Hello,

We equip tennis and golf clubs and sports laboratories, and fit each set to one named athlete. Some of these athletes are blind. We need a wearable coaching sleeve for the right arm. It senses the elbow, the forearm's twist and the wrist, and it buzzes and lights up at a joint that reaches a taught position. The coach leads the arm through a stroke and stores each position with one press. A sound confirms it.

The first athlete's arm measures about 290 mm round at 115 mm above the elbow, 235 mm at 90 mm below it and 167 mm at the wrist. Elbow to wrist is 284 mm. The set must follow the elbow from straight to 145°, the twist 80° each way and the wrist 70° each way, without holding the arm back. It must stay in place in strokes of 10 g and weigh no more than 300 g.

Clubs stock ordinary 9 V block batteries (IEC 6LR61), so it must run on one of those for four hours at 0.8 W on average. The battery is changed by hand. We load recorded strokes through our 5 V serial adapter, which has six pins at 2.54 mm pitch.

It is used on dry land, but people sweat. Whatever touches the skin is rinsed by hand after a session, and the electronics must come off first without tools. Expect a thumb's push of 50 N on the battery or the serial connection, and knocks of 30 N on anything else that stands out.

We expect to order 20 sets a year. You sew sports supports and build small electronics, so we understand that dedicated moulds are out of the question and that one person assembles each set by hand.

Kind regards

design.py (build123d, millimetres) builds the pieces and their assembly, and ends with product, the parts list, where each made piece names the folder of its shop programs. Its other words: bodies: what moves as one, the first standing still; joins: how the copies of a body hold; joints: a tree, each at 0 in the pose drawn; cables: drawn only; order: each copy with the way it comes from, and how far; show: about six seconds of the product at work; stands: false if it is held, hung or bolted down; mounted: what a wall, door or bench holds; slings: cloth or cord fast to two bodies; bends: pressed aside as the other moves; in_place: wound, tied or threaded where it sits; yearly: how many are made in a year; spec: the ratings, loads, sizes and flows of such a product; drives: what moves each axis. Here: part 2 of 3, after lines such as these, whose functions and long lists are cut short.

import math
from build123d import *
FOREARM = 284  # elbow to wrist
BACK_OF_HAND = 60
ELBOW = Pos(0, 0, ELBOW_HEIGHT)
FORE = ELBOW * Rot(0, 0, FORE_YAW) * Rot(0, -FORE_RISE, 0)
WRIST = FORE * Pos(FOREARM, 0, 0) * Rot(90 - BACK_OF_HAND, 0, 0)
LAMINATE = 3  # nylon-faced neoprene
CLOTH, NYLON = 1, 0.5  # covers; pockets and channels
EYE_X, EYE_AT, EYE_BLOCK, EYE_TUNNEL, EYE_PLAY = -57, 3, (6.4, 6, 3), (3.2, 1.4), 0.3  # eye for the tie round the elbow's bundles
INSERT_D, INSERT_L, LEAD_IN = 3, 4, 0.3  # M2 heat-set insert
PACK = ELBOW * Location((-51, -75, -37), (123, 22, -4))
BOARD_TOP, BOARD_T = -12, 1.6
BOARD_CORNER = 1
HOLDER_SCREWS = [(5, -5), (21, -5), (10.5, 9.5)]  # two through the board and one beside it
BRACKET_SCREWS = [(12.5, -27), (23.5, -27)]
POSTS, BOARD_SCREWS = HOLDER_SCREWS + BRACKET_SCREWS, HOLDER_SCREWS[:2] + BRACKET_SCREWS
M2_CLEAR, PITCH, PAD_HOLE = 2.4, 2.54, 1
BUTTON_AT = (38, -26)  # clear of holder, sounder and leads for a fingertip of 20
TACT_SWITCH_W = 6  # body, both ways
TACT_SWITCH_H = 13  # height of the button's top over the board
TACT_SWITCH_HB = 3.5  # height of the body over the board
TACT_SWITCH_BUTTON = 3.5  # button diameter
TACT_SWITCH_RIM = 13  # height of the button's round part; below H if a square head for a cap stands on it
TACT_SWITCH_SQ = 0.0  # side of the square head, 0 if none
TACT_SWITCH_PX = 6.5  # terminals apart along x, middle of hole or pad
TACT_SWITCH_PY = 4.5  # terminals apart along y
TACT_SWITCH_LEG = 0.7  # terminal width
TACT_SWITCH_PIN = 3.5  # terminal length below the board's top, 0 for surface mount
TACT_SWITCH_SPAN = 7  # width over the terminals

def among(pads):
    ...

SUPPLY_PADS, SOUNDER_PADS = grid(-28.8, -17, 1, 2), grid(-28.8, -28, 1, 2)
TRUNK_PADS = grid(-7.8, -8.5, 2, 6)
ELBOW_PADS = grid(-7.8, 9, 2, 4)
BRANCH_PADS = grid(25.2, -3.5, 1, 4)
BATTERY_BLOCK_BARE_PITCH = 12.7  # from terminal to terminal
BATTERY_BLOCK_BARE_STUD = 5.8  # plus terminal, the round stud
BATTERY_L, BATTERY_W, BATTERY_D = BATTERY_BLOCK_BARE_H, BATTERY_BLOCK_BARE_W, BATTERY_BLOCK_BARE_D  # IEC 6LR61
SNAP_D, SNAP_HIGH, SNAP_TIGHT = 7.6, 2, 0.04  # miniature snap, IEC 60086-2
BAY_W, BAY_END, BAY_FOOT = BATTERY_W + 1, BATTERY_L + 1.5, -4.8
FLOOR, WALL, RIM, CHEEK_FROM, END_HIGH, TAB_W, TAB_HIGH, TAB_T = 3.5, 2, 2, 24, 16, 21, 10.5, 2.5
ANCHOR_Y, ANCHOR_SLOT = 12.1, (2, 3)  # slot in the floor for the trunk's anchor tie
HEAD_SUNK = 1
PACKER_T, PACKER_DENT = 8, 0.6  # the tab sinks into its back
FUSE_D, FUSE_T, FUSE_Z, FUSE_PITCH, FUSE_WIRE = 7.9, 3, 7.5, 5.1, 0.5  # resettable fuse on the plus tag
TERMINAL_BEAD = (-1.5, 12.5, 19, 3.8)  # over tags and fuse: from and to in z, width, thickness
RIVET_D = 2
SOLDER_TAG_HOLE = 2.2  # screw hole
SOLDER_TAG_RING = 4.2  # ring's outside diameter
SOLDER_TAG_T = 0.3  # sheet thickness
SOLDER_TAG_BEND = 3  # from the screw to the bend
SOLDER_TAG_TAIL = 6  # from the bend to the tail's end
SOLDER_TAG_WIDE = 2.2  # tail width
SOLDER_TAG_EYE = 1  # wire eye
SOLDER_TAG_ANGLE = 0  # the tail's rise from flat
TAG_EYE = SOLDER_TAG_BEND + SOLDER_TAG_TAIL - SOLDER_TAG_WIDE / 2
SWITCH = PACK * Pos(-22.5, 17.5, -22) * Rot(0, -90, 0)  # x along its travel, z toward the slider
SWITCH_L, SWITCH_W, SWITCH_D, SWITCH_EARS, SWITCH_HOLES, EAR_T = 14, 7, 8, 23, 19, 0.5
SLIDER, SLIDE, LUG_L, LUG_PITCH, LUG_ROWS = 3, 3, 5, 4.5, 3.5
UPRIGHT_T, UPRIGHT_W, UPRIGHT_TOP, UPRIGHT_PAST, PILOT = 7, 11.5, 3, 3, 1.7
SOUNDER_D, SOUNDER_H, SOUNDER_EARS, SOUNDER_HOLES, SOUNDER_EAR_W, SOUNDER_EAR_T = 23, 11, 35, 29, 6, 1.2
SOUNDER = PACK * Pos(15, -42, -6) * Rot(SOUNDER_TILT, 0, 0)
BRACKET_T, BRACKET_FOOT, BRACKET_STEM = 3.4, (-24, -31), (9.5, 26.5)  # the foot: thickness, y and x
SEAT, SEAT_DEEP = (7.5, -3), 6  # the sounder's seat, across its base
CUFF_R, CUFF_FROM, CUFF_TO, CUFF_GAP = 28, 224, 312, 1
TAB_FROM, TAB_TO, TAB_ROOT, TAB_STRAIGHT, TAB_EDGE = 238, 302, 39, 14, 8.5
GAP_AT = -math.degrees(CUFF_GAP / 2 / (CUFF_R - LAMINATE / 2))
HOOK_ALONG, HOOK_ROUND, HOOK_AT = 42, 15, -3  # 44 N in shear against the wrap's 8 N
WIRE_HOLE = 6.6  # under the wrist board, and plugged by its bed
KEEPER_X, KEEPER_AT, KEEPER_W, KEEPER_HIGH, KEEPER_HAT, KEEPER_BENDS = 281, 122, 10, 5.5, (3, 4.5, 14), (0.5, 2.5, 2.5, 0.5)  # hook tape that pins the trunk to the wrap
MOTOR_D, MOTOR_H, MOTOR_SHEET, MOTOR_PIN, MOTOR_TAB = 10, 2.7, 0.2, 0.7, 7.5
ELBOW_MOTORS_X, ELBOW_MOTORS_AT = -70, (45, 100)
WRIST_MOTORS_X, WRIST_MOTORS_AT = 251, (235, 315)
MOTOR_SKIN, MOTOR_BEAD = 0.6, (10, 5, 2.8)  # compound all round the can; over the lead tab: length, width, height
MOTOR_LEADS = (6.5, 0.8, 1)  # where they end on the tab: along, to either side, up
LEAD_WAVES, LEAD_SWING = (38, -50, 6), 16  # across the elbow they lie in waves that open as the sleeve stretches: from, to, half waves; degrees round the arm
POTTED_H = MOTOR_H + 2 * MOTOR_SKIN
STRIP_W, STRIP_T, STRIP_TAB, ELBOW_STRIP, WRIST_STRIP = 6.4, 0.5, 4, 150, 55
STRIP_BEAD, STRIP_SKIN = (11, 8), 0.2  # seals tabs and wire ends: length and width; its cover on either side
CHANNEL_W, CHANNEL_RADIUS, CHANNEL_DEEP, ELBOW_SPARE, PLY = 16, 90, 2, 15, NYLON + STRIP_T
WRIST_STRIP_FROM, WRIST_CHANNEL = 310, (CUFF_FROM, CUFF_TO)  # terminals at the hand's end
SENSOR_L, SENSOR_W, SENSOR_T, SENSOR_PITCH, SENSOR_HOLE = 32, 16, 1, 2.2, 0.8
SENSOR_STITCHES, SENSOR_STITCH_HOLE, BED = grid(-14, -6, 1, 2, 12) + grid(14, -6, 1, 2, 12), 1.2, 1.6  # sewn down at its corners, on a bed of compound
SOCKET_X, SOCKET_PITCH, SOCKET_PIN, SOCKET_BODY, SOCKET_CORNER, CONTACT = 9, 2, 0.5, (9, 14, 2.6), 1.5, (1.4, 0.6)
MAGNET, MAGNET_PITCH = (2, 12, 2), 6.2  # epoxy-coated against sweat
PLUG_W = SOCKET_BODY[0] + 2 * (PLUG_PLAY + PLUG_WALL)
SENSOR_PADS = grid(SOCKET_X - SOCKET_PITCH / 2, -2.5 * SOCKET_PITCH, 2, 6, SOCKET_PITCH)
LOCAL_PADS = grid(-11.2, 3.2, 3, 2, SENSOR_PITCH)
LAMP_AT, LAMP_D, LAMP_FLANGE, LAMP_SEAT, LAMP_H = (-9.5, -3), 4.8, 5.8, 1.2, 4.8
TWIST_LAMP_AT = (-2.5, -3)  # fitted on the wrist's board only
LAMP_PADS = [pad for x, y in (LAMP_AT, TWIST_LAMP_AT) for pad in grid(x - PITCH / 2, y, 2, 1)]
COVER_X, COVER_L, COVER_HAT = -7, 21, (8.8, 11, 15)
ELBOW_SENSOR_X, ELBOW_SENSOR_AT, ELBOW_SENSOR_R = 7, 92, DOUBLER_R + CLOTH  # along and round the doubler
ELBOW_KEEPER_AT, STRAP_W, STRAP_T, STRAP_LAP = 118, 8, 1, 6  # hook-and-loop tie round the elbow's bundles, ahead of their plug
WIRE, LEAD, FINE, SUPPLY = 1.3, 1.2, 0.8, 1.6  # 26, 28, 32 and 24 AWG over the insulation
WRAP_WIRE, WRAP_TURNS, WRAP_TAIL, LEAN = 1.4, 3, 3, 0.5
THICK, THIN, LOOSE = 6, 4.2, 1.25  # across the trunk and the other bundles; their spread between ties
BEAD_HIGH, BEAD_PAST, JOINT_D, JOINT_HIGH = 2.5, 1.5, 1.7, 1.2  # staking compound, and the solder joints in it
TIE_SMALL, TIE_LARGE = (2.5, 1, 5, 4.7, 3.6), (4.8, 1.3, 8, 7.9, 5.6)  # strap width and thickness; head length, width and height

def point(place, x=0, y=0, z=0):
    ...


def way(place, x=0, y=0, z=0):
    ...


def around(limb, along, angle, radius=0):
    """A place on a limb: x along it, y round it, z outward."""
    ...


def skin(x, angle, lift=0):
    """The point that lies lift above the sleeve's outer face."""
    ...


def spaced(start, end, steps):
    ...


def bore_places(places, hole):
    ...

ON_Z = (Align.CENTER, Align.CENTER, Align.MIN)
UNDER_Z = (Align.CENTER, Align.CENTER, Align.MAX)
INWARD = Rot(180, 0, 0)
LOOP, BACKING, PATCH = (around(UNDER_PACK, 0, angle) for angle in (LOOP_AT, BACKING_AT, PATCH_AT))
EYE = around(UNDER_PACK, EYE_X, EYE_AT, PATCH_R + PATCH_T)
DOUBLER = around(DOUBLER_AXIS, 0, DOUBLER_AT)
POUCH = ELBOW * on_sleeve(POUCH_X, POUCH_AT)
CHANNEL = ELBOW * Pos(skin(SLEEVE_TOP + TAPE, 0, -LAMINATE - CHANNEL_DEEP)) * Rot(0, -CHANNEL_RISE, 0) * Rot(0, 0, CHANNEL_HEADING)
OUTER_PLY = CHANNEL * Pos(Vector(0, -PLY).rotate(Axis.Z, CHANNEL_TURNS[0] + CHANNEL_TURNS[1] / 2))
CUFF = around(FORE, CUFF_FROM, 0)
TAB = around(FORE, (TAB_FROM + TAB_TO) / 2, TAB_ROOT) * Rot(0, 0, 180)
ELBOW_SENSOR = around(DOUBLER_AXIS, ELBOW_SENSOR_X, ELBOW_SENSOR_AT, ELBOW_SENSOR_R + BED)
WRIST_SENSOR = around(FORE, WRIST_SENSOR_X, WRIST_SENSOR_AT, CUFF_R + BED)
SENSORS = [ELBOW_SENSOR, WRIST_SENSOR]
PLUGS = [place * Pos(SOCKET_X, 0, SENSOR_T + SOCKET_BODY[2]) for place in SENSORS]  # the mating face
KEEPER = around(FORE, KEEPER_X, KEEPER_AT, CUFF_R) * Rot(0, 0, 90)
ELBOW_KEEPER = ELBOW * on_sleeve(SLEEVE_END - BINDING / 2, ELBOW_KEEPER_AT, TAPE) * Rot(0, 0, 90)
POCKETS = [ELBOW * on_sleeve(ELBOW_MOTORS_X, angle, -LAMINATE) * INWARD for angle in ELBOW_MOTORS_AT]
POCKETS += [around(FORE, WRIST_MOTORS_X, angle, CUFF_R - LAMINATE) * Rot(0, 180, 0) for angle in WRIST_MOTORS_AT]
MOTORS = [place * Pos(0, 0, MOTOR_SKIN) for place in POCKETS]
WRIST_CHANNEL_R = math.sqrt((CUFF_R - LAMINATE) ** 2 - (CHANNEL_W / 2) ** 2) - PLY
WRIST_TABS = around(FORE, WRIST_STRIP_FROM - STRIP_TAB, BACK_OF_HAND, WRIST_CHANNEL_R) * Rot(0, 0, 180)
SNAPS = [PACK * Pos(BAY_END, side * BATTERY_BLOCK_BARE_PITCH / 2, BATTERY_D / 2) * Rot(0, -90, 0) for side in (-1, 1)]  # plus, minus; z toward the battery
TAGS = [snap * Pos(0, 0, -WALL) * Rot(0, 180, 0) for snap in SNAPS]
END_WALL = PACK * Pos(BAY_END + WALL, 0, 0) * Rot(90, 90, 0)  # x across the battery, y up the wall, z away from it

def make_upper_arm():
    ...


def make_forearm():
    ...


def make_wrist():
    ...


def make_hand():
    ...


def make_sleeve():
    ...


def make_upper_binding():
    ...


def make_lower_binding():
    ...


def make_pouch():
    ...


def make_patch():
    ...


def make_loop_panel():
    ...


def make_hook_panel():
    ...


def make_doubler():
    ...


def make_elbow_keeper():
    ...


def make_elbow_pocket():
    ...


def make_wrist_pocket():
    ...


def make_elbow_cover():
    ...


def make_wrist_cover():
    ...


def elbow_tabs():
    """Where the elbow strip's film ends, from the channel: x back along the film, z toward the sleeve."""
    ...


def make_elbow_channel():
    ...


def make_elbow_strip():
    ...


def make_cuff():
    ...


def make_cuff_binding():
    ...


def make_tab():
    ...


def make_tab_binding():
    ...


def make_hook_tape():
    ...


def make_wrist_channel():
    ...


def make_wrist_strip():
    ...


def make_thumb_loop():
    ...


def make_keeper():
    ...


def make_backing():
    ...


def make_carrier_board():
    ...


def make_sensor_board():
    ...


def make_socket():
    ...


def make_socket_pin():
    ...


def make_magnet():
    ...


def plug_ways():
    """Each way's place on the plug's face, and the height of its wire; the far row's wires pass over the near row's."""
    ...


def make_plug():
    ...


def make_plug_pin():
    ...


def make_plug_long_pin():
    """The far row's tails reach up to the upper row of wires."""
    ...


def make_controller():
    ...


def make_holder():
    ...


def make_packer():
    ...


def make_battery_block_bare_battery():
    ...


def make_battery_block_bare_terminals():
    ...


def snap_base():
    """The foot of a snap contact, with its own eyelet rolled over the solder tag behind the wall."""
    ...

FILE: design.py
def make_snap_socket():
    with BuildPart() as snap:
        snap_base()
        with Locations((0, 0, BAY_END - BATTERY_L)):
            Cylinder(SNAP_D / 2, SNAP_HIGH, align=ON_Z)
            Cylinder((BATTERY_BLOCK_BARE_STUD - SNAP_TIGHT) / 2, SNAP_HIGH, align=ON_Z, mode=Mode.SUBTRACT)
    return snap.part


def make_snap_stud():
    with BuildPart() as snap:
        snap_base()
        with Locations((0, 0, BAY_END - BATTERY_L)):
            Cylinder((BATTERY_BLOCK_BARE_STUD + 0.2 + SNAP_TIGHT) / 2, SNAP_HIGH, align=ON_Z)
        chamfer(snap.faces().sort_by(Axis.Z)[-1].edges(), 0.3)
    return snap.part


def make_solder_tag_tag():
    with BuildPart() as tag:
        Cylinder(SOLDER_TAG_RING / 2, SOLDER_TAG_T, align=(Align.CENTER, Align.CENTER, Align.MIN))
        with Locations((SOLDER_TAG_BEND / 2, 0, SOLDER_TAG_T / 2)):
            Box(SOLDER_TAG_BEND, SOLDER_TAG_WIDE, SOLDER_TAG_T)
        with Locations(Location((SOLDER_TAG_BEND, 0, SOLDER_TAG_T / 2), (90, 0, 0))):
            Cylinder(SOLDER_TAG_T / 2, SOLDER_TAG_WIDE)  # rounds the bend
        with Locations(Location((SOLDER_TAG_BEND, 0, SOLDER_TAG_T / 2), (0, -SOLDER_TAG_ANGLE, 0))):
            with Locations(((SOLDER_TAG_TAIL - SOLDER_TAG_WIDE / 2) / 2, 0, 0)):
                Box(SOLDER_TAG_TAIL - SOLDER_TAG_WIDE / 2, SOLDER_TAG_WIDE, SOLDER_TAG_T)
            with Locations((SOLDER_TAG_TAIL - SOLDER_TAG_WIDE / 2, 0, 0)):
                Cylinder(SOLDER_TAG_WIDE / 2, SOLDER_TAG_T)
                Cylinder(SOLDER_TAG_EYE / 2, 3 * SOLDER_TAG_T, mode=Mode.SUBTRACT)
        Cylinder(SOLDER_TAG_HOLE / 2, 3 * SOLDER_TAG_T, mode=Mode.SUBTRACT)
    return tag.part


def fuse_legs():
    """From the disc to the plus tag's eye, and to the red lead."""
    eye, leg = BATTERY_D / 2 - TAG_EYE, FUSE_PITCH / 2
    return [(-leg, FUSE_Z), (-leg, eye), (-BATTERY_BLOCK_BARE_PITCH / 2 - SOLDER_TAG_EYE, eye)], [(leg, FUSE_Z), (leg, eye - 1)]


def make_fuse():
    with BuildPart() as fuse:
        with Locations((0, FUSE_Z)):
            Cylinder(FUSE_D / 2, FUSE_T, align=ON_Z)
        fillet(fuse.faces().sort_by(Axis.Z)[-1].edges(), 1)
        with BuildSketch(Plane.XY.offset(SOLDER_TAG_T)):
            for leg in fuse_legs():
                for a, b in zip(leg, leg[1:]):
                    with Locations(among([a, b])):
                        Rectangle(abs(b[0] - a[0]) + FUSE_WIRE, abs(b[1] - a[1]) + FUSE_WIRE)
        extrude(amount=FUSE_WIRE)
    return fuse.part


def make_switch_frame():
    with BuildPart() as switch:
        with BuildSketch():
            RectangleRounded(SWITCH_EARS, SWITCH_W - 1, 1.5)
            Rectangle(SWITCH_L, SWITCH_W)
            with GridLocations(SWITCH_HOLES, 0, 2, 1):
                Circle(M2_CLEAR / 2, mode=Mode.SUBTRACT)
        extrude(amount=EAR_T)
        Box(SWITCH_L, SWITCH_W, 2, align=UNDER_Z)
        Box(SLIDER + SLIDE + 0.2, SLIDER + 0.2, 3, mode=Mode.SUBTRACT)
        with Locations((0, 0, -2)), GridLocations(SWITCH_L - EAR_T, 0, 2, 1):
            Box(EAR_T, SWITCH_W, SWITCH_D - 2, align=UNDER_Z)  # the frame folds round both ends
    return switch.part


def make_switch_case():
    with BuildPart() as case:
        with Locations((0, 0, -2)):
            Box(SWITCH_L - 2 * EAR_T, SWITCH_W, SWITCH_D - 2, align=UNDER_Z)
    return case.part


def make_switch_lug():
    with BuildPart() as lug:
        with BuildSketch(Plane.YZ):
            Rectangle(2.2, LUG_L / 2, align=(Align.CENTER, Align.MAX))
            with Locations((0, -LUG_L / 2)):
                SlotOverall(LUG_L, 2.2, rotation=90)
            with Locations((0, 2 - LUG_L)):
                SlotOverall(2.4, 1, rotation=90, mode=Mode.SUBTRACT)
        extrude(amount=0.2, both=True)
    return lug.part


def make_switch_slider():
    with BuildPart() as slider:
        with Locations((-SLIDE / 2, 0, -1.45)):
            Box(SLIDER, SLIDER, 6, align=ON_Z)
        chamfer(slider.faces().sort_by(Axis.Z)[-1].edges(), 0.3)
    return slider.part


def make_tact_switch_body():
    side, pin = TACT_SWITCH_W / 2, TACT_SWITCH_PX / 2
    leg = [(side - 0.3, 1), (side - 0.3, 1.3), (side + 0.7, 1.3), (side + 0.7, 0.3), (TACT_SWITCH_SPAN / 2, 0.3), (TACT_SWITCH_SPAN / 2, 0), (side + 0.4, 0), (side + 0.4, 1)]
    if TACT_SWITCH_PIN:  # kinked, so that it holds in the board until it is soldered
        leg = [(side - 0.3, 1), (side - 0.3, 1.3), (pin + 0.15, 1.3), (pin + 0.15, 0), (TACT_SWITCH_SPAN / 2, -1), (pin + 0.15, -2), (pin + 0.1, -TACT_SWITCH_PIN),
               (pin - 0.1, -TACT_SWITCH_PIN), (pin - 0.15, -2), (TACT_SWITCH_SPAN / 2 - 0.3, -1), (pin - 0.15, 0), (pin - 0.15, 1)]
    with BuildPart() as body:
        with Locations((0, 0, (TACT_SWITCH_HB - 0.4) / 2)):
            Box(TACT_SWITCH_W, TACT_SWITCH_W, TACT_SWITCH_HB - 0.4)
        with Locations((0, 0, TACT_SWITCH_HB - 0.2)):
            Box(TACT_SWITCH_W - 0.3, TACT_SWITCH_W - 0.3, 0.4)  # the steel cover
        with Locations(*[(s * 0.38 * TACT_SWITCH_W, t * 0.38 * TACT_SWITCH_W, TACT_SWITCH_HB + 0.1) for s in (-1, 1) for t in (-1, 1)]):
            Cylinder(0.07 * TACT_SWITCH_W, 0.2)  # the pegs that rivet it on
        with Locations((0, 0, TACT_SWITCH_HB)):
            Cylinder(TACT_SWITCH_BUTTON / 2 + 0.1, 2.6, mode=Mode.SUBTRACT)
        for y in (-TACT_SWITCH_PY / 2, TACT_SWITCH_PY / 2):
            with BuildSketch(Plane.XZ.offset(y)):
                with BuildLine():
                    Polyline(*leg, close=True)
                make_face()
                mirror(about=Plane.YZ)
            extrude(amount=TACT_SWITCH_LEG / 2, both=True)
    return body.part


def make_tact_switch_button():
    with BuildPart() as button:
        with Locations((0, 0, TACT_SWITCH_HB - 0.8)):
            Cylinder(TACT_SWITCH_BUTTON / 2, TACT_SWITCH_RIM - TACT_SWITCH_HB + 0.8, align=(Align.CENTER, Align.CENTER, Align.MIN))
        chamfer(button.faces().sort_by(Axis.Z)[-1].edges(), 0.15)
        if TACT_SWITCH_SQ:
            with Locations((0, 0, (TACT_SWITCH_RIM + TACT_SWITCH_H) / 2)):
                Box(TACT_SWITCH_SQ, TACT_SWITCH_SQ, TACT_SWITCH_H - TACT_SWITCH_RIM)  # a cap presses onto it
    return button.part


def make_sounder():
    with BuildPart() as sounder:
        with BuildSketch():
            SlotOverall(SOUNDER_EARS, SOUNDER_EAR_W)
            with GridLocations(SOUNDER_HOLES, 0, 2, 1):
                Circle(M2_CLEAR / 2, mode=Mode.SUBTRACT)
        extrude(amount=SOUNDER_EAR_T)
        Cylinder(SOUNDER_D / 2, SOUNDER_H, align=ON_Z)
        fillet(sounder.faces().sort_by(Axis.Z)[-1].edges(), 0.5)
        with Locations((0, 0, SOUNDER_H)):
            Hole(1.5, 4)  # sound hole
    return sounder.part


def make_bracket():
    seat = PACK.inverse() * SOUNDER
    heel, toe = BRACKET_FOOT
    head = [point(seat, 0, y, z) for y, z in ((SEAT[0], 0), (SEAT[1], 0), (SEAT[1], -SEAT_DEEP))]
    with BuildPart() as bracket:
        with BuildSketch(Plane.YZ.offset(BRACKET_STEM[0])) as side:
            Polygon((toe, BOARD_TOP), (heel, BOARD_TOP), (heel, BOARD_TOP + BRACKET_T), (toe, BOARD_TOP + BRACKET_T), *[(p.Y, p.Z) for p in head], align=None)
            fillet(side.vertices().sort_by_distance((toe, BOARD_TOP + BRACKET_T))[0], 2)
        extrude(amount=BRACKET_STEM[1] - BRACKET_STEM[0])
        with BuildSketch(Plane(seat)):  # bosses under the ears
            SlotOverall(SOUNDER_EARS, SOUNDER_EAR_W)
            with GridLocations(SOUNDER_HOLES, 0, 2, 1):
                Circle(PILOT / 2, mode=Mode.SUBTRACT)
        extrude(amount=-SEAT_DEEP)
        bore_places([(x, y, BOARD_TOP) for x, y in BRACKET_SCREWS], M2_CLEAR)
    return bracket.part


def make_motor_case():
    with BuildPart() as case:
        Cylinder(MOTOR_D / 2, MOTOR_H, align=ON_Z)
        fillet(case.faces().sort_by(Axis.Z)[-1].edges(), 0.35)
        Box(MOTOR_TAB, 3, 0.8, align=(Align.MIN, Align.CENTER, Align.MIN))  # lead tab
        with BuildSketch(Plane.XZ):  # the rotor's room, round the pin and over the ring magnet
            r, top = MOTOR_D / 2 - MOTOR_SHEET, MOTOR_H - MOTOR_SHEET
            Polygon((MOTOR_PIN / 2, 0.4), (2, 0.4), (2, 0.9), (4.3, 0.9), (4.3, MOTOR_SHEET), (r, MOTOR_SHEET), (r, top), (MOTOR_PIN / 2, top), align=None)
        revolve(axis=Axis.Z, mode=Mode.SUBTRACT)
    return case.part


def make_motor_rotor():
    with BuildPart() as rotor:
        with BuildSketch(Plane.XY.offset(1)):
            Circle(4.5)
            split(bisect_by=Plane.YZ)  # the off-centre weight
            with GridLocations(0, 5, 1, 2):
                Circle(1.9)  # coils
                Circle(0.7, mode=Mode.SUBTRACT)
            Circle(1.2)  # bush
            Circle(MOTOR_PIN / 2 + 0.02, mode=Mode.SUBTRACT)
        extrude(amount=1.4)
    return rotor.part


def make_lamp():
    with BuildPart() as lamp:
        Cylinder(LAMP_D / 2, LAMP_H, align=ON_Z)
        fillet(lamp.faces().sort_by(Axis.Z)[-1].edges(), LAMP_D / 2 - 0.4)
        Cylinder(LAMP_FLANGE / 2, LAMP_SEAT, align=ON_Z)
        with GridLocations(PITCH, 0, 2, 1):
            Box(0.5, 0.5, SENSOR_T, align=UNDER_Z)  # leads, clipped flush
    return lamp.part


# ================================================================ fasteners
def cross_recess(top):
    with Locations((0, 0, top)):
        Box(2, 0.5, 1.6, mode=Mode.SUBTRACT)
        Box(0.5, 2, 1.6, mode=Mode.SUBTRACT)


def make_pan_screw():
    with BuildPart() as screw:  # ISO 7045 M2 x 8
        Cylinder(2, 1.6, align=ON_Z)
        fillet(screw.faces().sort_by(Axis.Z)[-1].edges(), 0.9)
        cross_recess(1.6)
        Cylinder(1, 8, align=UNDER_Z)
        chamfer(screw.faces().sort_by(Axis.Z)[0].edges(), 0.24)
    return screw.part


def make_tapping_screw():
    with BuildPart() as screw:  # ISO 7049 ST2.2 x 6.5
        Cylinder(2.1, 1.8, align=ON_Z)
        fillet(screw.faces().sort_by(Axis.Z)[-1].edges(), 0.8)
        cross_recess(1.8)
        Cylinder(1.1, 6.5, align=UNDER_Z)
        chamfer(screw.faces().sort_by(Axis.Z)[0].edges(), 0.9)
    return screw.part


def make_holder_screw():
    with BuildPart() as screw:  # ISO 10642 M2 x 16
        Cone(1, 2.24, 1.24, align=UNDER_Z)
        Cylinder(1, 16, align=UNDER_Z)
        chamfer(screw.faces().sort_by(Axis.Z)[0].edges(), 0.2)
        with BuildSketch():
            RegularPolygon(1.3 / 2, 6, major_radius=False)
        extrude(amount=-0.8, mode=Mode.SUBTRACT)
    return screw.part


def make_insert():
    with BuildPart() as insert:
        Cylinder(INSERT_D / 2, INSERT_L, align=UNDER_Z)
        Hole(1)
    return insert.part


def bead(pads):
    """Compound that takes the wires' pull and flexing off their solder joints."""
    with BuildPart() as blob:
        Box(*(pads[-1][k] - pads[0][k] + 2 * BEAD_PAST for k in (0, 1)), BEAD_HIGH, align=ON_Z)
        fillet(blob.edges() - blob.faces().sort_by(Axis.Z)[0].edges(), 1.2)
        with Locations(*[Vector(pad) - Vector(among(pads)) for pad in pads]):
            Cylinder(JOINT_D / 2, JOINT_HIGH, align=ON_Z, mode=Mode.SUBTRACT)
    return blob.part


def make_trunk_bead():
    return bead(TRUNK_PADS)


def make_elbow_bead():
    return bead(ELBOW_PADS)


def make_branch_bead():
    return bead(BRANCH_PADS)


def make_lead_bead():
    return bead(SUPPLY_PADS)


def make_terminal_bead():
    low, high, wide, thick = TERMINAL_BEAD
    inside = [make_fuse(), *(END_WALL.inverse() * place * make_solder_tag_tag() for place in TAGS)]
    with BuildPart() as blob:  # nothing ahead of the fuse is left bare
        with Locations((0, low)):
            Box(wide, high - low, thick, align=(Align.CENTER, Align.MIN, Align.MIN))
        fillet(blob.edges() - blob.faces().sort_by(Axis.Z)[0].edges(), 1.2)
        with Locations((0, BATTERY_D / 2)), GridLocations(BATTERY_BLOCK_BARE_PITCH, 0, 2, 1):
            Cylinder(RIVET_D / 2 + 0.7, SOLDER_TAG_T + 0.5, align=ON_Z, mode=Mode.SUBTRACT)  # the eyelets
        for piece in inside:
            add(piece, mode=Mode.SUBTRACT)
    return blob.part


def make_strip_bead():
    with BuildPart() as blob:
        with Locations((-0.5, 0, -STRIP_SKIN)):
            Box(*STRIP_BEAD, STRIP_T + 2 * STRIP_SKIN, align=ON_Z)
        fillet(blob.edges().filter_by(Axis.Z), 2)
        add(make_wrist_strip(), mode=Mode.SUBTRACT)
    return blob.part


def make_motor_bead():
    long, wide, high = MOTOR_BEAD
    with BuildPart() as blob:  # can, tab and lead ends are cast in whole; the compound is a paste, and doesn't creep into the can
        with Locations((0, 0, -MOTOR_SKIN)):
            Cylinder(MOTOR_D / 2 + MOTOR_SKIN, POTTED_H, align=ON_Z)
            fillet(blob.edges().filter_by(GeomType.CIRCLE), MOTOR_SKIN)
            Box(long, wide, high, align=(Align.MIN, Align.CENTER, Align.MIN))
        fillet(blob.edges().filter_by(Axis.Z).group_by(Axis.X)[-1], 1.5)
        Cylinder(MOTOR_D / 2, MOTOR_H, align=ON_Z, mode=Mode.SUBTRACT)
        Box(MOTOR_TAB, 3, 0.8, align=(Align.MIN, Align.CENTER, Align.MIN), mode=Mode.SUBTRACT)
        x, y, z = MOTOR_LEADS
        with Locations(*[Pos(x, side * y, z) * Rot(0, 90, 0) for side in (-1, 1)]):
            Cylinder(FINE / 2, long, align=ON_Z, mode=Mode.SUBTRACT)  # the leads' insulation fills these
    return blob.part


def bed(curve, plug=0):
    """Compound between a flat sensor board and its round garment. It seals the board's underside and the way of its leads."""
    with BuildPart() as blob:
        with BuildSketch():
            RectangleRounded(SENSOR_L, SENSOR_W, BOARD_CORNER)
        extrude(amount=-BED - LAMINATE)
        with Locations(Pos(0, 0, -BED - curve) * Rot(0, 90, 0)):
            Cylinder(curve, SENSOR_L, mode=Mode.SUBTRACT)
        if plug:
            x, y = among(LOCAL_PADS)
            with Locations(Pos(x, 0, -BED - curve) * Rot(-math.degrees(y / curve), 0, 0) * Pos(0, 0, curve - LAMINATE)):
                Cylinder(plug / 2 - 0.1, LAMINATE + 0.3, align=ON_Z)
        with Locations(*SENSOR_PADS, *LOCAL_PADS, *LAMP_PADS):
            Cylinder(JOINT_D / 2, JOINT_HIGH, align=UNDER_Z, mode=Mode.SUBTRACT)
    return blob.part


def make_elbow_bed():
    return bed(ELBOW_SENSOR_R)


def make_wrist_bed():
    return bed(CUFF_R, WIRE_HOLE)


def wrap(bundle, turns):
    """Insulated wire wound round a bundle that runs along z."""
    pitch = WRAP_WIRE + 0.1
    with BuildPart() as coil:
        with BuildLine():
            path = Helix(pitch, pitch * turns, (bundle + WRAP_WIRE) / 2, center=(0, 0, -pitch * turns / 2))
        with BuildSketch(Plane(path @ 0, z_dir=path % 0)):
            Circle(WRAP_WIRE / 2)
        sweep(is_frenet=True)
        for end in coil.faces().filter_by(GeomType.PLANE):
            extrude(end, WRAP_TAIL)
    return coil.part


def make_trunk_wrap():
    return wrap(THICK, WRAP_TURNS)


def make_branch_wrap():
    return wrap(THIN, WRAP_TURNS)


def cable_tie(bundle, sizes):
    """Drawn round a bundle that runs along z, with its head toward +x and its tail cut short."""
    wide, thick, head_l, head_w, head_h = sizes
    with BuildPart() as tie:
        with Locations(Pos(bundle / 2 + thick / 2, 0, 0) * Rot(0, 90, 0)):
            Box(head_w, head_l, head_h, align=ON_Z)
            fillet(tie.edges().filter_by(Axis.X), head_l / 5)
            with Locations((0, 0, head_h)):
                Box(wide + 0.6, 2 * thick, head_h, mode=Mode.SUBTRACT)
                with Locations((0, 0, -thick)):
                    Box(wide, thick, head_h - thick, align=UNDER_Z)
        Cylinder(bundle / 2 + thick, wide)
        Cylinder(bundle / 2, wide, mode=Mode.SUBTRACT)
    return tie.part


def make_large_tie():
    return cable_tie(THICK, TIE_LARGE)


def make_trunk_tie():
    return cable_tie(THICK, TIE_SMALL)


def make_branch_tie():
    return cable_tie(THIN, TIE_SMALL)


def anchor_tie(across, high):
    """Drawn round a bundle that runs along y and what it is tied to; its head stands at the lower right."""
    wide, thick, head_l, head_w, head_h = TIE_SMALL
    with BuildPart() as tie:
        with BuildSketch(Plane.XZ):
            with Locations((thick, thick)):
                RectangleRounded(across + 2 * thick, high + 2 * thick, thick + 0.1, align=Align.MAX)
            RectangleRounded(across, high, 0.1, align=Align.MAX, mode=Mode.SUBTRACT)
        extrude(amount=wide / 2, both=True)
        with Locations((0, 0, head_l / 2 - high)):
            Box(head_h, head_w, head_l, align=(Align.MIN, Align.CENTER, Align.CENTER))
    return tie.part


def make_anchor_tie():
    """Round the trunk and the end of the holder's floor, so that a pull goes into the holder and not into the solder joints."""
    return anchor_tie(THICK, THICK + FLOOR)


def make_eye_tie():
    """Round both of the elbow's bundles and the bridge of the backing's eye."""
    return anchor_tie(THIN + EYE_BLOCK[2] - EYE_TUNNEL[1], 2 * THIN)


# ================================================================ harness
U, F, W, H = "upper arm", "forearm", "wrist", "hand"
BOARD = PACK * Pos(0, 0, BOARD_TOP)


def free(body, *points):
    """Stations in the air, measured from the elbow."""
    return [(body, point(ELBOW, *p)) for p in points]


def near(body, place, *points):
    return [(body, point(place, *p)) for p in points]


def heading(stations, k):
    before, here, after = (stations[min(max(i, 0), len(stations) - 1)][1] for i in (k - 1, k, k + 1))
    return sum(((b - a).normalized() for a, b in ((before, here), (here, after)) if (b - a).length), Vector()).normalized()


def across(stations):
    """A place at each station, z along the bundle; x is carried from one to the next without twist."""
    places, side = [], Vector(0, 0, 1)
    for k, (_, p) in enumerate(stations):
        along = heading(stations, k)
        side = (side - along * side.dot(along)).normalized()
        places.append(Location(Plane(p, side, along)))
    return places


def strands(stations, lay, tied):
    """The stations of each wire of a bundle, which opens a little between the ties on the upper arm."""
    spreads = [LOOSE if body == U and k not in tied else 1 for k, (body, _) in enumerate(stations)]
    return [[(body, point(place, x * spread, y * spread)) for (body, _), place, spread in zip(stations, across(stations), spreads)] for x, y in lay]


def tie_at(stations, k, head):
    """A place round a bundle, with x toward the tie's head."""
    along, head = heading(stations, k), Vector(head)
    return Location(Plane(stations[k][1], head - along * head.dot(along), along))


def circle_of(count, radius):
    return [(radius * math.cos(2 * math.pi * k / count), radius * math.sin(2 * math.pi * k / count)) for k in range(count)]


def cable(d, finish, stations):
    """A wire leaves a pad between the pad's own direction and that of its run."""
    ways = [(s[2] + heading(stations, k) * LEAN).normalized() if len(s) > 2 else heading(stations, k) for k, s in enumerate(stations)]
    return {"d": d, "finish": finish, "through": [[s[0], list(s[1]), list(along)] for s, along in zip(stations, ways)]}


def leaves(body, place, pad, z=0, up=1):
    return [(body, point(place, *pad, z), way(place, z=up))]


def lands(body, place, pad, z=0, up=1):
    return [(body, point(place, *pad, z), way(place, z=-up))]


def on_cuff(*spots):
    return [(W, around(FORE, along, angle, CUFF_R + lift).position) for along, angle, lift in spots]


def on_eye(side, *places):
    """The two bundles lie side by side on the bridge of the eye."""
    return near(U, EYE, *[(x, side * THIN / 2, EYE_BLOCK[2] + THIN / 2) for x in places])


def over_sleeve(*spots):
    return [(F, point(ELBOW, *skin(*spot))) for spot in spots]


def in_keeper(side):
    return near(F, ELBOW_KEEPER, *[(end * STRAP_W / 2, side * THIN / 2, STRAP_T + THIN / 2) for end in (1, -1)])


ANCHOR = PACK * Pos(BAY_FOOT, ANCHOR_Y, 0)
TRUNK = near(U, ANCHOR, *[(-THICK / 2, y, -FLOOR - THICK / 2) for y in (-3, 4)]) + free(U, (-62, -85, -4), (-54, -84, 1), (-39, -83, 6), (-21, -80, 15))
TRUNK += free(F, (-1, -78, 21), (29, -73, 24), (55, -69, 24), (81, -64, 22), (112, -55, 15), (140, -42, 5), (162, -27, -6), (177, -8, -18), (187, 10, -29))
TRUNK += free(W, (193, 27, -30), (196, 38, -22), (194, 46, -11), (200, 49, 3), (212, 51, 13), (223, 53, 23), (233, 55, 33), (246, 58, 47), (261, 63, 58), (273, 71, 59), (272, 85, 54))
TRUNK += on_cuff((281, 84, 3.2), (KEEPER_X, 104, 3), (KEEPER_X, KEEPER_AT, 2.6), (KEEPER_X + 1, 138, 3.4), (KEEPER_X + 1, 155, 6), (278, 167, 8))
BRANCH = near(U, PACK, (36, 8, -8), (51, 14, -8)) + free(U, (7, -64, -15), (10, -74, -10), (-3, -85, -4), (-18, -92, 4), (-27, -94, 11), (-34, -91, 19), (-40, -84, 26), (-47, -77, 27), (-52, -71, 23), (-55, -69, 17), (-57, -68, 10), (-57, -66, 3))
# Both of the elbow's bundles run free from the tie on the eye to the keeper, and their standing loops are the slack. From the pouch on, the lamp's wires
# are 225 long or more and the sensor's 250
SENSOR_RUN = near(U, EYE, (-7, -5, 6)) + on_eye(-1, -1, 2) + free(U, (-41, -60, -5), (-25, -58, -3), (-11, -59, 4), (1, -57, 9))
SENSOR_RUN += free(F, (19, -48, 17), (45, -35, 17), (64, -25, 11), (75, -19, 6), (86, -13, 10), (86, -7, 27), (83, 3, 42), (83, 12, 53), (80, 21, 62))
SENSOR_RUN += over_sleeve((78, 90, 18), (78, 104, 18), (79, 118, 19), (80, 130, 18), (80, 138, 11), (81, 131, 4)) + in_keeper(1) + over_sleeve((81, 102, 6))
LAMP_RUN = near(U, EYE, (-7, -1, 8)) + on_eye(1, -1, 2) + free(U, (-41, -59, 0), (-25, -56, 1), (-10, -52, 10))
LAMP_RUN += free(F, (8, -44, 20), (26, -31, 33), (35, -20, 45), (42, -10, 56), (50, 3, 64), (60, 23, 69))
LAMP_RUN += over_sleeve((69, 102, 24), (79, 114, 23), (88, 127, 20), (92, 138, 14), (90, 141, 7), (87, 133, 4)) + in_keeper(-1) + over_sleeve((85, 101, 6))
LAY_TWELVE = circle_of(8, (THICK - WIRE) / 2) + circle_of(4, WIRE / 2 + 0.3)
LAY_SIX, LAY_FOUR = circle_of(6, (THIN - WIRE) / 2), circle_of(4, (THIN - LEAD) / 2)
TRUNK_WRAPS, BRANCH_WRAPS, SENSOR_WRAPS, LAMP_WRAPS = (7, 10, 13, 16, 21, 23), (2, 5, 11), (9, 13), (7, 11)  # stations
LARGE_TIE, TRUNK_TIE, SENSOR_TIE, ON_EYE = 4, 3, 5, (0, 1, 2, 3)
RED_LEAD = [(51, -1, -6), (44, -10, -7), (32, -15, -6), (24, -19, 0), (14, -24, 7), (2, -27, 6), (-9, -27, 4), (-17, -22, 3), (-21, -11, 3), (-25, 1, 0), (-28, 12, -6), (-27, 22, -11), (-20, 28, -17), (-13, 25, -20)]
SWITCHED_LEAD = [(-13, 26, -16), (-20, 28, -12), (-25, 22, -7), (-25, 14, -3), (-22, 8, 2), (-18, 0, 7), (-14, -9, 10), (-12, -19, 10), (-15, -26, 7), (-22, -27, 4), (-28, -21, 2)]
RETURN_LEAD = [(52, 5, -6), (44, -3, -7), (30, -11, -5), (10, -12, -5), (-10, -12, -4), (-20, -10, -3), (-27, -11, -4)]
SOUNDER_LEADS = [
    [(-32, -30, -7), (-37, -33, -7), (-40, -38, -5), (-38, -41, 0), (-34, -40, 4), (-30, -36, 4), (-27, -32, 2), (-21, -31, 1), (-14, -33, 0), (-6, -35, -1)],
    [(-29, -28, -5), (-25, -33, -3), (-15, -35, -4), (-5, -35, -2)],
]
BLACK, RED, BLUE = "black plastic", "#d8323c plastic", "#2a55b0 plastic"


def inside_sleeve(*spots):
    return [(U if x < 0 else F, point(ELBOW, *skin(x, angle, -LAMINATE - depth))) for x, angle, depth in spots]


def inside_cuff(*spots):
    return [(W if along < FOREARM else H, around(FORE, along, angle, CUFF_R - LAMINATE - depth).position) for along, angle, depth in spots]


def at_motor(body, motor, side):
    """Through the compound to the tab."""
    x, y, z = MOTOR_LEADS
    return [(body, point(motor, along, side * y, z), way(motor, -1)) for along in (MOTOR_BEAD[0], x)]


def from_motor(body, motor, side):
    return [(body, spot, -along) for _, spot, along in at_motor(body, motor, side)[::-1]]

def harness():
    wires, sides = [], (-1, 1)
    plugged = lambda body, plug, x, y, z: [(body, point(plug, along, y, z), way(plug, -1)) for along in (PLUG_W / 2, x)]
    # trunk to the wrist board's plug
    for pad, run, end in zip(TRUNK_PADS, strands(TRUNK, LAY_TWELVE, (0, 1, *TRUNK_WRAPS, LARGE_TIE, TRUNK_TIE)), plug_ways()):
        wires.append(cable(WIRE, BLACK, leaves(U, BOARD, pad) + run + plugged(W, PLUGS[1], *end)))
    # sensor and lamp bundles over the eye, through the pouch and the keeper to the elbow board's plug; the branch joins the lamp bundle ahead of the eye
    sensor, lamp = strands(SENSOR_RUN, LAY_SIX, [*ON_EYE, SENSOR_TIE]), strands(LAMP_RUN, LAY_SIX, ON_EYE)
    for pad, run, end in zip(ELBOW_PADS, sensor[:4] + lamp[:2] + sensor[4:], plug_ways()[4:]):
        wires.append(cable(WIRE, BLACK, leaves(U, BOARD, pad, -BOARD_T, -1) + run + plugged(F, PLUGS[0], *end)))
    for pad, run, on, end in zip(BRANCH_PADS, strands(BRANCH, LAY_FOUR, BRANCH_WRAPS), lamp[2:], plug_ways()):
        wires.append(cable(LEAD, BLACK, leaves(U, BOARD, pad) + run + on[1:] + plugged(F, PLUGS[0], *end)))
    # each sensor board's own leads to its vibrators and strip; they cross a joint on its axis, where bending changes no length. The elbow's are
    # drawn through doubler and neoprene with a needle, under the board's bed, and it closes on them
    through = lambda body, board, pad: leaves(body, board, pad, 0, -1) + near(body, board, (*pad, -BED - LAMINATE - CLOTH * (body == F)))
    at_tab = lambda body, tabs, side: near(body, tabs, (1 - STRIP_TAB, side * PITCH / 2, STRIP_T / 2))
    for side, finish, elbow_pad, wrist_pad, strip_pad in zip(sides, (RED, BLUE), LOCAL_PADS[3:5], LOCAL_PADS[4:], LOCAL_PADS[:2]):
        over_axis = [(x, ELBOW_MOTORS_AT[1] - LEAD_SWING * (k % 2) + side, 0.6) for k, x in enumerate(spaced(*LEAD_WAVES))]
        wires.append(cable(FINE, finish, through(F, ELBOW_SENSOR, elbow_pad) + inside_sleeve(*over_axis) + at_motor(U, MOTORS[1], side)))
        wires.append(cable(FINE, finish, from_motor(U, MOTORS[1], side) + inside_sleeve(*[(ELBOW_MOTORS_X + 16 + side, angle, 0.6) for angle in (92, 72, 53)]) + at_motor(U, MOTORS[0], -side)))
        wires.append(cable(FINE, BLACK, through(F, ELBOW_SENSOR, strip_pad) + inside_sleeve(*[(x + side, angle, deep) for x, angle, deep in ((53, 80, 0.6), (56, 45, 0.6), (59, 15, 0.8), (55, 1, 1.2))]) + at_tab(F, CHANNEL * elbow_tabs(), side)))
        wires.append(cable(FINE, finish, through(W, WRIST_SENSOR, wrist_pad) + inside_cuff(*[(WRIST_MOTORS_X - 15 + side, angle, 0.8) for angle in (200, 222)]) + at_motor(W, MOTORS[2], side)))
        # the twist's vibrator shares the blue lead with the wrist's; its red one comes from a pad of its own
        own = through(W, WRIST_SENSOR, LOCAL_PADS[3]) + inside_cuff(*[(WRIST_MOTORS_X - 17.5, angle, 1.2) for angle in (200, 222)])
        wires.append(cable(FINE, finish, (from_motor(W, MOTORS[2], side) if side > 0 else own) + inside_cuff(*[(WRIST_MOTORS_X - 15 + side, angle, 0.6) for angle in (248, 275, 302)]) + at_motor(W, MOTORS[3], -side)))
        beside = [(along, BACK_OF_HAND + 90 + 2 * side, 0.8) for along in (262, 276, 292)]
        to_tabs = [(302 + side, 132, 0.8), (307 + side, 105, 1.2), (310 + side, 80, 1.2)]
        wires.append(cable(FINE, BLACK, through(W, WRIST_SENSOR, strip_pad) + inside_cuff(*beside, *to_tabs) + at_tab(H, WRIST_TABS, side)))
    # supply: battery plus through the fuse to the switch, switch to the board, battery minus to the board
    plus, minus = near(U, END_WALL, (*fuse_legs()[1][-1], SOLDER_TAG_T + FUSE_WIRE)), near(U, TAGS[1], (TAG_EYE, 0, SOLDER_TAG_T))
    common, on = ([(U, point(SWITCH, x, LUG_ROWS / 2, 2 - SWITCH_D - LUG_L))] for x in (0, LUG_PITCH))
    wires.append(cable(SUPPLY, RED, plus + near(U, PACK, *RED_LEAD) + common))
    wires.append(cable(LEAD, BLACK, on + near(U, PACK, *SWITCHED_LEAD) + lands(U, BOARD, SUPPLY_PADS[0])))
    wires.append(cable(LEAD, BLACK, minus + near(U, PACK, *RETURN_LEAD) + lands(U, BOARD, SUPPLY_PADS[1])))
    for pad, run, y in zip(SOUNDER_PADS, SOUNDER_LEADS, (5, 6.5)):
        wires.append(cable(FINE, BLACK, leaves(U, BOARD, pad) + near(U, PACK, *run) + [(U, point(SOUNDER, -math.sqrt(SOUNDER_D ** 2 / 4 - y * y), y, 2), way(SOUNDER, 1))]))
    return wires


if __name__ == "__main__":
    cuff_binding, sensor_board, lamp = make_cuff_binding(), make_sensor_board(), make_lamp()
    motor_case, motor_rotor, elbow_pocket, wrist_pocket = make_motor_case(), make_motor_rotor(), make_elbow_pocket(), make_wrist_pocket()
    pan_screw, holder_screw, insert, tag, lug = make_pan_screw(), make_holder_screw(), make_insert(), make_solder_tag_tag(), make_switch_lug()
    tapping_screw, trunk_wrap, branch_wrap, lead_bead = make_tapping_screw(), make_trunk_wrap(), make_branch_wrap(), make_lead_bead()
    socket, pin, plug, strip_bead, motor_bead = make_socket(), make_socket_pin(), make_plug(), make_strip_bead(), make_motor_bead()
    plug_pin, long_pin, magnet, elbow_channel, wrist_channel = make_plug_pin(), make_plug_long_pin(), make_magnet(), make_elbow_channel(), make_wrist_channel()
    trunk, branch, sensor_run, lamp_run = (across(run) for run in (TRUNK, BRANCH, SENSOR_RUN, LAMP_RUN))
    cell = PACK * Pos(0, 0, BATTERY_D / 2) * Rot(0, 90, 0)
    sides = (-1, 1)
    assembly = Compound(children=[
        ELBOW * make_upper_arm(),  # Upper arm-1
        ELBOW * make_forearm(),  # Forearm-1
        WRIST * make_wrist(),  # Wrist-1
        WRIST * make_hand(),  # Hand-1
        ELBOW * make_sleeve(),  # Sleeve-1
        ELBOW * make_upper_binding(),  # Upper binding-1
        ELBOW * make_lower_binding(),  # Lower binding-1
        POUCH * make_pouch(),  # Pouch-1
        DOUBLER * make_doubler(),  # Doubler-1
        LOOP * make_loop_panel(),  # Loop panel-1
        BACKING * make_hook_panel(),  # Hook panel-1
        PATCH * make_patch(),  # Patch-1
        ELBOW_SENSOR * Pos(COVER_X, 0, -BED) * make_elbow_cover(),  # Elbow cover-1
        ELBOW_KEEPER * make_elbow_keeper(),  # Elbow keeper-1
        *[place * elbow_channel for place in (CHANNEL, OUTER_PLY)],  # Elbow channel
        CHANNEL * make_elbow_strip(),  # Elbow strip-1
        *[place * elbow_pocket for place in POCKETS[:2]],  # Elbow pocket
        CUFF * make_cuff(),  # Cuff-1
        around(FORE, CUFF_FROM, GAP_AT) * Rot(0, -90, 0) * cuff_binding,  # Cuff binding-1
        around(FORE, CUFF_TO, GAP_AT) * Rot(0, -90, 0) * INWARD * cuff_binding,  # Cuff binding-2
        TAB * make_tab(),  # Tab-1
        TAB * make_tab_binding(),  # Tab binding-1
        around(FORE, (TAB_FROM + TAB_TO) / 2, HOOK_AT) * Rot(0, 0, 180) * make_hook_tape(),  # Hook tape-1
        WRIST_SENSOR * Pos(COVER_X, 0, -BED) * make_wrist_cover(),  # Wrist cover-1
        *[around(FORE, WRIST_CHANNEL[0], BACK_OF_HAND, WRIST_CHANNEL_R + lift) * wrist_channel for lift in (0, PLY)],  # Wrist channel
        WRIST_TABS * make_wrist_strip(),  # Wrist strip-1
        WRIST * make_thumb_loop(),  # Thumb loop-1
        KEEPER * make_keeper(),  # Keeper-1
        *[place * wrist_pocket for place in POCKETS[2:]],  # Wrist pocket
        *[place * motor_case for place in MOTORS],  # Motor case
        *[place * motor_rotor for place in MOTORS],  # Motor rotor
        *[place * sensor_board for place in SENSORS],  # Sensor board
        *[place * Pos(*spot, SENSOR_T) * lamp for place, spot in zip((*SENSORS, WRIST_SENSOR), (LAMP_AT, LAMP_AT, TWIST_LAMP_AT))],  # Lamp
        *[place * Pos(SOCKET_X, 0, SENSOR_T) * socket for place in SENSORS],  # Socket
        *[place * Pos(*pad, SENSOR_T) * pin for place in SENSORS for pad in SENSOR_PADS],  # Socket pin
        *[place * Pos(side * MAGNET_PITCH / 2, 0, -MAGNET[2]) * magnet for place in PLUGS for side in sides],  # Socket magnet
        *[place * plug for place in PLUGS],  # Plug
        *[place * Pos(x, y) * plug_pin for place in PLUGS for x, y, _ in plug_ways()[1::2]],  # Plug pin
        *[place * Pos(x, y) * long_pin for place in PLUGS for x, y, _ in plug_ways()[::2]],  # Plug long pin
        *[place * Pos(side * MAGNET_PITCH / 2, 0, 0) * magnet for place in PLUGS for side in sides],  # Plug magnet
        PACK * make_backing(),  # Backing-1
        *[BOARD * Pos(x, y, -BOARD_T) * insert for x, y in POSTS],  # Insert
        BOARD * Pos(0, 0, -BOARD_T) * make_carrier_board(),  # Carrier board-1
        BOARD * make_controller(),  # Controller-1
        BOARD * Pos(*BUTTON_AT) * make_tact_switch_body(),  # Button body-1
        BOARD * Pos(*BUTTON_AT) * make_tact_switch_button(),  # Teach button-1
        PACK * make_holder(),  # Holder-1
        *[PACK * Pos(x, y, -HEAD_SUNK) * holder_screw for x, y in HOLDER_SCREWS],  # Holder screw
        SNAPS[0] * make_snap_socket(),  # Snap socket-1
        SNAPS[1] * make_snap_stud(),  # Snap stud-1
        *[place * tag for place in TAGS],  # Solder tag
        END_WALL * make_fuse(),  # Fuse-1
        cell * Rot(0, 0, -90) * make_battery_block_bare_battery(),  # Battery-1
        cell * Rot(0, 0, -90) * make_battery_block_bare_terminals(),  # Battery terminals-1
        cell * Pos(0, 0, BAY_FOOT - PACKER_DENT) * make_packer(),  # Packer-1
        SWITCH * make_switch_frame(),  # Switch frame-1
        SWITCH * make_switch_case(),  # Switch case-1
        *[SWITCH * Pos(i * LUG_PITCH, j * LUG_ROWS / 2, -SWITCH_D) * lug for j in sides for i in (-1, 0, 1)],  # Switch lug
        SWITCH * make_switch_slider(),  # Switch slider-1
        *[SWITCH * Pos(side * SWITCH_HOLES / 2, 0, EAR_T) * tapping_screw for side in sides],  # Tapping screw
        PACK * make_bracket(),  # Bracket-1
        SOUNDER * make_sounder(),  # Sounder-1
        *[BOARD * Pos(x, y, BRACKET_T) * pan_screw for x, y in BRACKET_SCREWS],  # Screw
        *[SOUNDER * Pos(side * SOUNDER_HOLES / 2, 0, SOUNDER_EAR_T) * tapping_screw for side in sides],  # Tapping screw
        BOARD * Pos(*among(TRUNK_PADS)) * make_trunk_bead(),  # Trunk bead-1
        BOARD * Pos(*among(ELBOW_PADS), -BOARD_T) * INWARD * make_elbow_bead(),  # Elbow bead-1
        BOARD * Pos(*among(BRANCH_PADS)) * make_branch_bead(),  # Branch bead-1
        *[BOARD * Pos(*among(pads)) * lead_bead for pads in (SUPPLY_PADS, SOUNDER_PADS)],  # Lead bead
        END_WALL * make_terminal_bead(),  # Terminal bead-1
        *[place * strip_bead for place in (CHANNEL * elbow_tabs(), WRIST_TABS)],  # Strip bead
        *[place * motor_bead for place in MOTORS],  # Motor bead
        ELBOW_SENSOR * make_elbow_bed(),  # Elbow bed-1
        WRIST_SENSOR * make_wrist_bed(),  # Wrist bed-1
        *[trunk[k] * trunk_wrap for k in TRUNK_WRAPS],  # Trunk wrap
        *[branch[k] * branch_wrap for k in BRANCH_WRAPS],  # Branch wrap
        *[sensor_run[k] * branch_wrap for k in SENSOR_WRAPS],  # Branch wrap
        *[lamp_run[k] * branch_wrap for k in LAMP_WRAPS],  # Branch wrap
        tie_at(TRUNK, LARGE_TIE, (-0.4, -0.3, 1)) * make_large_tie(),  # Large tie-1
        tie_at(TRUNK, TRUNK_TIE, (0, 1, -0.7)) * make_trunk_tie(),  # Trunk tie-1
        tie_at(SENSOR_RUN, SENSOR_TIE, (0, 0, -1)) * make_branch_tie(),  # Branch tie-1
        ANCHOR * make_anchor_tie(),  # Anchor tie-1
        EYE * Pos(0, -THIN, EYE_BLOCK[2] + THIN) * Rot(0, 0, 90) * Rot(0, -90, 0) * make_eye_tie(),  # Eye tie-1
    ])


def made(folder, material, finish, **more):
    return {"folder": folder, "material": material, "finish": finish, **more}


def bought(name, material, finish, grams, **more):
    return {"bought": name, "material": material, "finish": finish, "grams": grams, **more}


def joint(name, kind, on, moves, place, axis, **more):
    return {"name": name, "type": kind, "on": on, "moves": moves, "at": list(place.position), "axis": list(way(place, *axis)), **more}


def put(copies, place, direction, travel):
    return {"put": copies, "from": list(way(place, *direction)), "travel": travel}


def poured(copies):
    return {"put": copies, "in_place": "poured"}


def vibrator_steps(k, cloth, travel):
    """The motor is cast in its compound before it is glued to the lining."""
    potted = {"group": f"vibrator {k}", "steps": [{"put": [f"Motor case-{k}", f"Motor rotor-{k}"]}, poured([f"Motor bead-{k}"])]}
    return [potted, put([f"@vibrator {k}"], MOTORS[k - 1], OUT, travel), put([cloth], MOTORS[k - 1], OUT, travel)]


def pins(half, k):
    kinds = {"Socket": ["Socket pin"], "Plug": ["Plug pin", "Plug long pin"]}[half]
    count = len(SENSOR_PADS) // len(kinds)
    return [copy for kind in kinds for copy in each(kind, *range((k - 1) * count + 1, k * count + 1))]


def connector(half, k):
    return [f"{half}-{k}", *pins(half, k), *each(f"{half} magnet", 2 * k - 1, 2 * k)]


def lamps(k):
    """The wrist's board has a second lamp, for the twist."""
    return each("Lamp", *range(k, 2 * k))


def sensor_steps(k, garment):
    """The board is set into its wet bed and stitched down before the cover is sewn over it."""
    place, group = SENSORS[k - 1], f"{garment.lower()} board"
    fitted = {"group": group, "steps": [{"put": [f"Sensor board-{k}"]}, put(lamps(k), place, OUT, 10), put(connector("Socket", k), place, OUT, 10)]}
    return [fitted, poured([f"{garment} bed-1"]), put([f"@{group}"], place, OUT, 15), put([f"{garment} cover-1"], place, OUT, 15)]


def each(name, *numbers):
    return [f"{name}-{k}" for k in numbers]


SLATE, SOOT, CRIMSON = "#30323c fabric", "#1b1b1e fabric", "#cf2440 fabric"
ARM = {"bought": "jointed arm form with silicone skin, in place of the wearer", "material": "silicone", "finish": "#e6c3a8 plastic", "prop": True}
MOTOR, BATTERY = "coin vibration motor 10 x 2.7, 3 V 90 mA, 9000 rpm", "9 V battery 6LR61 alkaline, 0.55 Ah"
POWER_SWITCH, BUTTON = "slide switch DPDT with mounting ears, 0.5 A 50 V", "tactile switch 6 x 6 x 13, through-hole, 1.6 N"
VIBRATORS = ["elbow vibrator 1", "elbow vibrator 2", "wrist vibrator", "twist vibrator"]
SEALED_SOCKET = "magnet connector, socket with flat gold contacts, 12 ways at 2 mm, IP67 unmated, 1 A, 10000 matings"
SPRING_PLUG = "magnet connector, plug with gold spring pins and side entry, 12 ways at 2 mm, 1 A, 10000 matings"
BINDING_TAPE = "fold-over elastic binding 22 mm, red, cut to {} mm"
BEADS = {  # grams
    "Trunk bead": 0.21, "Elbow bead": 0.15, "Branch bead": 0.08, "Lead bead": 0.04, "Terminal bead": 0.9, "Strip bead": 0.06, "Motor bead": 0.25,
}
BEDS = {"Elbow bed": 0.95, "Wrist bed": 1.1}
INSERTS = each("Insert", 1, 2, 3, 4, 5)
BOARD_BEADS = ["Trunk bead-1", "Elbow bead-1", "Branch bead-1", *each("Lead bead", 1, 2)]
OUT, IN, ALONG, BACK = (0, 0, 1), (0, 0, -1), (1, 0, 0), (-1, 0, 0)
buzz = lambda names, turns: {name: 360 * turns for name in names}

product = {
    "name": "Arm coaching sleeve",
    "yearly": 20,
    "pieces": {
        "Upper arm": ARM, "Forearm": ARM, "Wrist": ARM, "Hand": ARM,
        "Sleeve": made("sleeve", "fabric", SLATE),
        "Upper binding": bought(BINDING_TAPE.format(290), "fabric", CRIMSON, 2, flexible=True),
        "Lower binding": bought(BINDING_TAPE.format(240), "fabric", CRIMSON, 1.7, flexible=True),
        "Pouch": made("pouch", "fabric", SLATE),
        "Doubler": made("doubler", "fabric", SLATE),
        "Loop panel": made("loop_panel", "fabric", SOOT),
        "Hook panel": made("hook_panel", "fabric", SOOT),
        "Patch": made("patch", "fabric", SOOT),
        "Elbow keeper": bought("hook-and-loop cable tie 8 mm, black, cut to length", "fabric", SOOT, 0.15, flexible=True),
        "Elbow cover": made("elbow_cover", "fabric", SLATE),
        "Elbow channel": made("elbow_channel", "fabric", SOOT),
        "Elbow pocket": made("elbow_pocket", "fabric", SOOT),
        "Cuff": made("cuff", "fabric", SOOT),
        "Cuff binding": bought(BINDING_TAPE.format(165), "fabric", CRIMSON, 1.1, flexible=True),
        "Thumb loop": bought("knitted elastic tape 8 mm, black, cut to length", "fabric", SOOT, 0.5, flexible=True),
        "Keeper": made("keeper", "fabric", SOOT),
        "Tab": made("tab", "fabric", SOOT),
        "Tab binding": made("tab_binding", "fabric", CRIMSON),
        "Hook tape": made("hook_tape", "fabric", SOOT),
        "Wrist cover": made("wrist_cover", "fabric", SLATE),
        "Wrist channel": made("wrist_channel", "fabric", SOOT),
        "Wrist pocket": made("wrist_pocket", "fabric", SOOT),
        "Backing": made("backing", "PA12", BLACK),
        "Holder": made("holder", "PA12", BLACK),
        "Packer": made("packer", "foam", "#2f7fd6 plastic"),
        "Bracket": made("bracket", "PA12", BLACK),
        "Carrier board": made("carrier_board", "FR4", "#bfa062 plastic"),
        "Sensor board": made("sensor_board", "FR4", BLACK),
        "Elbow strip": bought("resistive bend sensor 150 x 6.4, 10 to 30 kilohm", "PET", "#3a2c22 plastic", 0.7, flexible=True),
        "Wrist strip": bought("two-way resistive bend sensor 55 x 6.4, 10 kilohm flat", "PET", "#3a2c22 plastic", 0.25, flexible=True),
        "Motor case": bought(MOTOR, "steel", "nickel", 0.5),
        "Motor rotor": bought(MOTOR, "copper", "copper", 0.5),
        "Lamp": bought("straw-hat LED 4.8 mm, red, 2 V 20 mA", "epoxy", "clear", 0.2),
        "Socket": bought(SEALED_SOCKET, "PA66", BLACK, 0.25),
        "Socket pin": bought(SEALED_SOCKET, "brass, gold-plated", "gold", 0.014),
        "Socket magnet": bought(SEALED_SOCKET, "neodymium iron boron", "black paint", 0.35),
        "Plug": bought(SPRING_PLUG, "PA66", BLACK, 0.9),
        "Plug pin": bought(SPRING_PLUG, "brass, gold-plated", "gold", 0.018),
        "Plug long pin": bought(SPRING_PLUG, "brass, gold-plated", "gold", 0.028),
        "Plug magnet": bought(SPRING_PLUG, "neodymium iron boron", "black paint", 0.35),
        "Fuse": bought("resettable fuse, radial, 0.5 A hold, 60 V", "epoxy", "#d9b23a plastic", 0.3),
        "Controller": bought("Pro Mini controller module 33 x 18, ATmega328P, 5 V 16 MHz, with pin headers and a serial socket", "FR4", "#1c2330 plastic", 4),
        "Button body": bought(BUTTON, "PA6", BLACK, 0.25),
        "Teach button": bought(BUTTON, "acetal (POM)", BLACK, 0.13),
        "Battery": bought(BATTERY, "steel case with cells", "#55524f paint", 45),
        "Battery terminals": bought(BATTERY, "nickel steel", "nickel", 1),
        "Snap socket": bought("9 V snap contact, socket, with eyelet", "brass", "nickel", 0.4, set=True),
        "Snap stud": bought("9 V snap contact, stud, with eyelet", "brass", "nickel", 0.4, set=True),
        "Solder tag": bought("solder tag M2, straight", "brass, tinned", "tinned", 0.06),
        "Switch frame": bought(POWER_SWITCH, "zinc steel", "zinc steel", 1.2),
        "Switch case": bought(POWER_SWITCH, "PA6", BLACK, 0.6),
        "Switch lug": bought(POWER_SWITCH, "brass, tinned", "tinned", 0.03),
        "Switch slider": bought(POWER_SWITCH, "acetal (POM)", BLACK, 0.1),
        "Sounder": bought("piezo sounder 23 x 11 with mounting ears, 3 to 20 V 8 mA", "ABS", BLACK, 4),
        "Insert": {"bought": "INSERT M2x4"},
        "Holder screw": {"bought": "ISO10642 M2x16"},
        "Tapping screw": {"bought": "TAPPING 2.2x6.5"},
        "Screw": {"bought": "ISO7045 M2x8"},
        **{name: bought(f"flexible polyurethane staking compound, black, {grams} g", "polyurethane rubber", "black rubber", grams) for name, grams in BEADS.items()},
        **{name: bought(f"flexible polyurethane potting resin, black, {grams} g", "polyurethane resin", "black rubber", grams) for name, grams in BEDS.items()},
        "Trunk wrap": bought("red hook-up wire 1.4 mm, solid core", "copper wire, PVC", "#e8433f plastic", 0.25, flexible=True),
        "Branch wrap": bought("red hook-up wire 1.4 mm, solid core, short", "copper wire, PVC", "#e8433f plastic", 0.2, flexible=True),
        "Large tie": bought("cable tie 4.8 x 200, nylon, 220 N", "PA66", BLACK, 0.5, flexible=True),
        "Trunk tie": bought("cable tie 2.5 x 160, nylon, 80 N", "PA66", BLACK, 0.15, flexible=True),
        "Branch tie": bought("cable tie 2.5 x 100, nylon, 80 N", "PA66", BLACK, 0.13, flexible=True),
        "Anchor tie": bought("cable tie 2.5 x 100, nylon, 80 N", "PA66", BLACK, 0.16, flexible=True),
        "Eye tie": bought("cable tie 2.5 x 100, nylon, 80 N", "PA66", BLACK, 0.15, flexible=True),
    },
    "bodies": {
        U: [],
        F: ["Forearm-1", "Lower binding-1", "Strip bead-1", "Doubler-1", "Elbow keeper-1", "Elbow cover-1", "Elbow bed-1", "Sensor board-1", "Lamp-1",
            *connector("Socket", 1), *connector("Plug", 1), *each("Trunk wrap", 1, 2, 3), *each("Branch wrap", 4, 5, 6, 7)],
        W: ["Wrist-1", "Cuff-1", "Cuff binding-1", "Tab-1", "Tab binding-1", "Hook tape-1", "Keeper-1", *each("Wrist channel", 1, 2), "Wrist strip-1",
            "Wrist cover-1", "Wrist bed-1", "Sensor board-2", "Lamp-2", "Lamp-3", *connector("Socket", 2), *connector("Plug", 2),
            *each("Wrist pocket", 1, 2), *each("Motor case", 3, 4), *each("Motor bead", 3, 4), *each("Trunk wrap", 4, 5, 6)],
        H: ["Hand-1", "Cuff binding-2", "Thumb loop-1", "Strip bead-2"],
        **{name: [f"Motor rotor-{k}"] for k, name in enumerate(VIBRATORS, 1)},
        "slider": ["Switch slider-1"],
        "button": ["Teach button-1"],
    },
    "joins": [
        *[["Sleeve-1", piece, "sew"] for piece in ("Upper binding-1", "Lower binding-1", "Pouch-1", "Loop panel-1", "Doubler-1", "Elbow channel-2", "Elbow pocket-1", "Elbow pocket-2")],
        *[["Cuff-1", piece, "sew"] for piece in ("Cuff binding-1", "Cuff binding-2", "Wrist cover-1", "Wrist channel-2", "Wrist pocket-1", "Wrist pocket-2")],
        ["Doubler-1", "Elbow cover-1", "sew"], ["Lower binding-1", "Doubler-1", "sew"], ["Lower binding-1", "Elbow keeper-1", "sew"],
        ["Cuff-1", "Tab-1", "sew"], ["Cuff-1", "Keeper-1", "sew"],  # each at one end only; the other hooks onto the cuff's loop face
        # the channels' plies are sewn along their two sides only
        ["Elbow channel-1", "Elbow channel-2", "sew"], ["Wrist channel-1", "Wrist channel-2", "sew"],
        ["Upper binding-1", "Elbow channel-2", "sew"], ["Cuff binding-1", "Wrist channel-2", "sew"], ["Cuff binding-2", "Wrist channel-2", "sew"],
        ["Cuff binding-2", "Thumb loop-1", "sew"],
        ["Tab-1", "Tab binding-1", "sew"], ["Tab-1", "Hook tape-1", "sew"], ["Tab binding-1", "Hook tape-1", "sew"],
        ["Hook tape-1", "Cuff-1", "snap"], ["Hook panel-1", "Loop panel-1", "snap"],  # hooks spring into the loops, and peel out by hand; neither is drawn
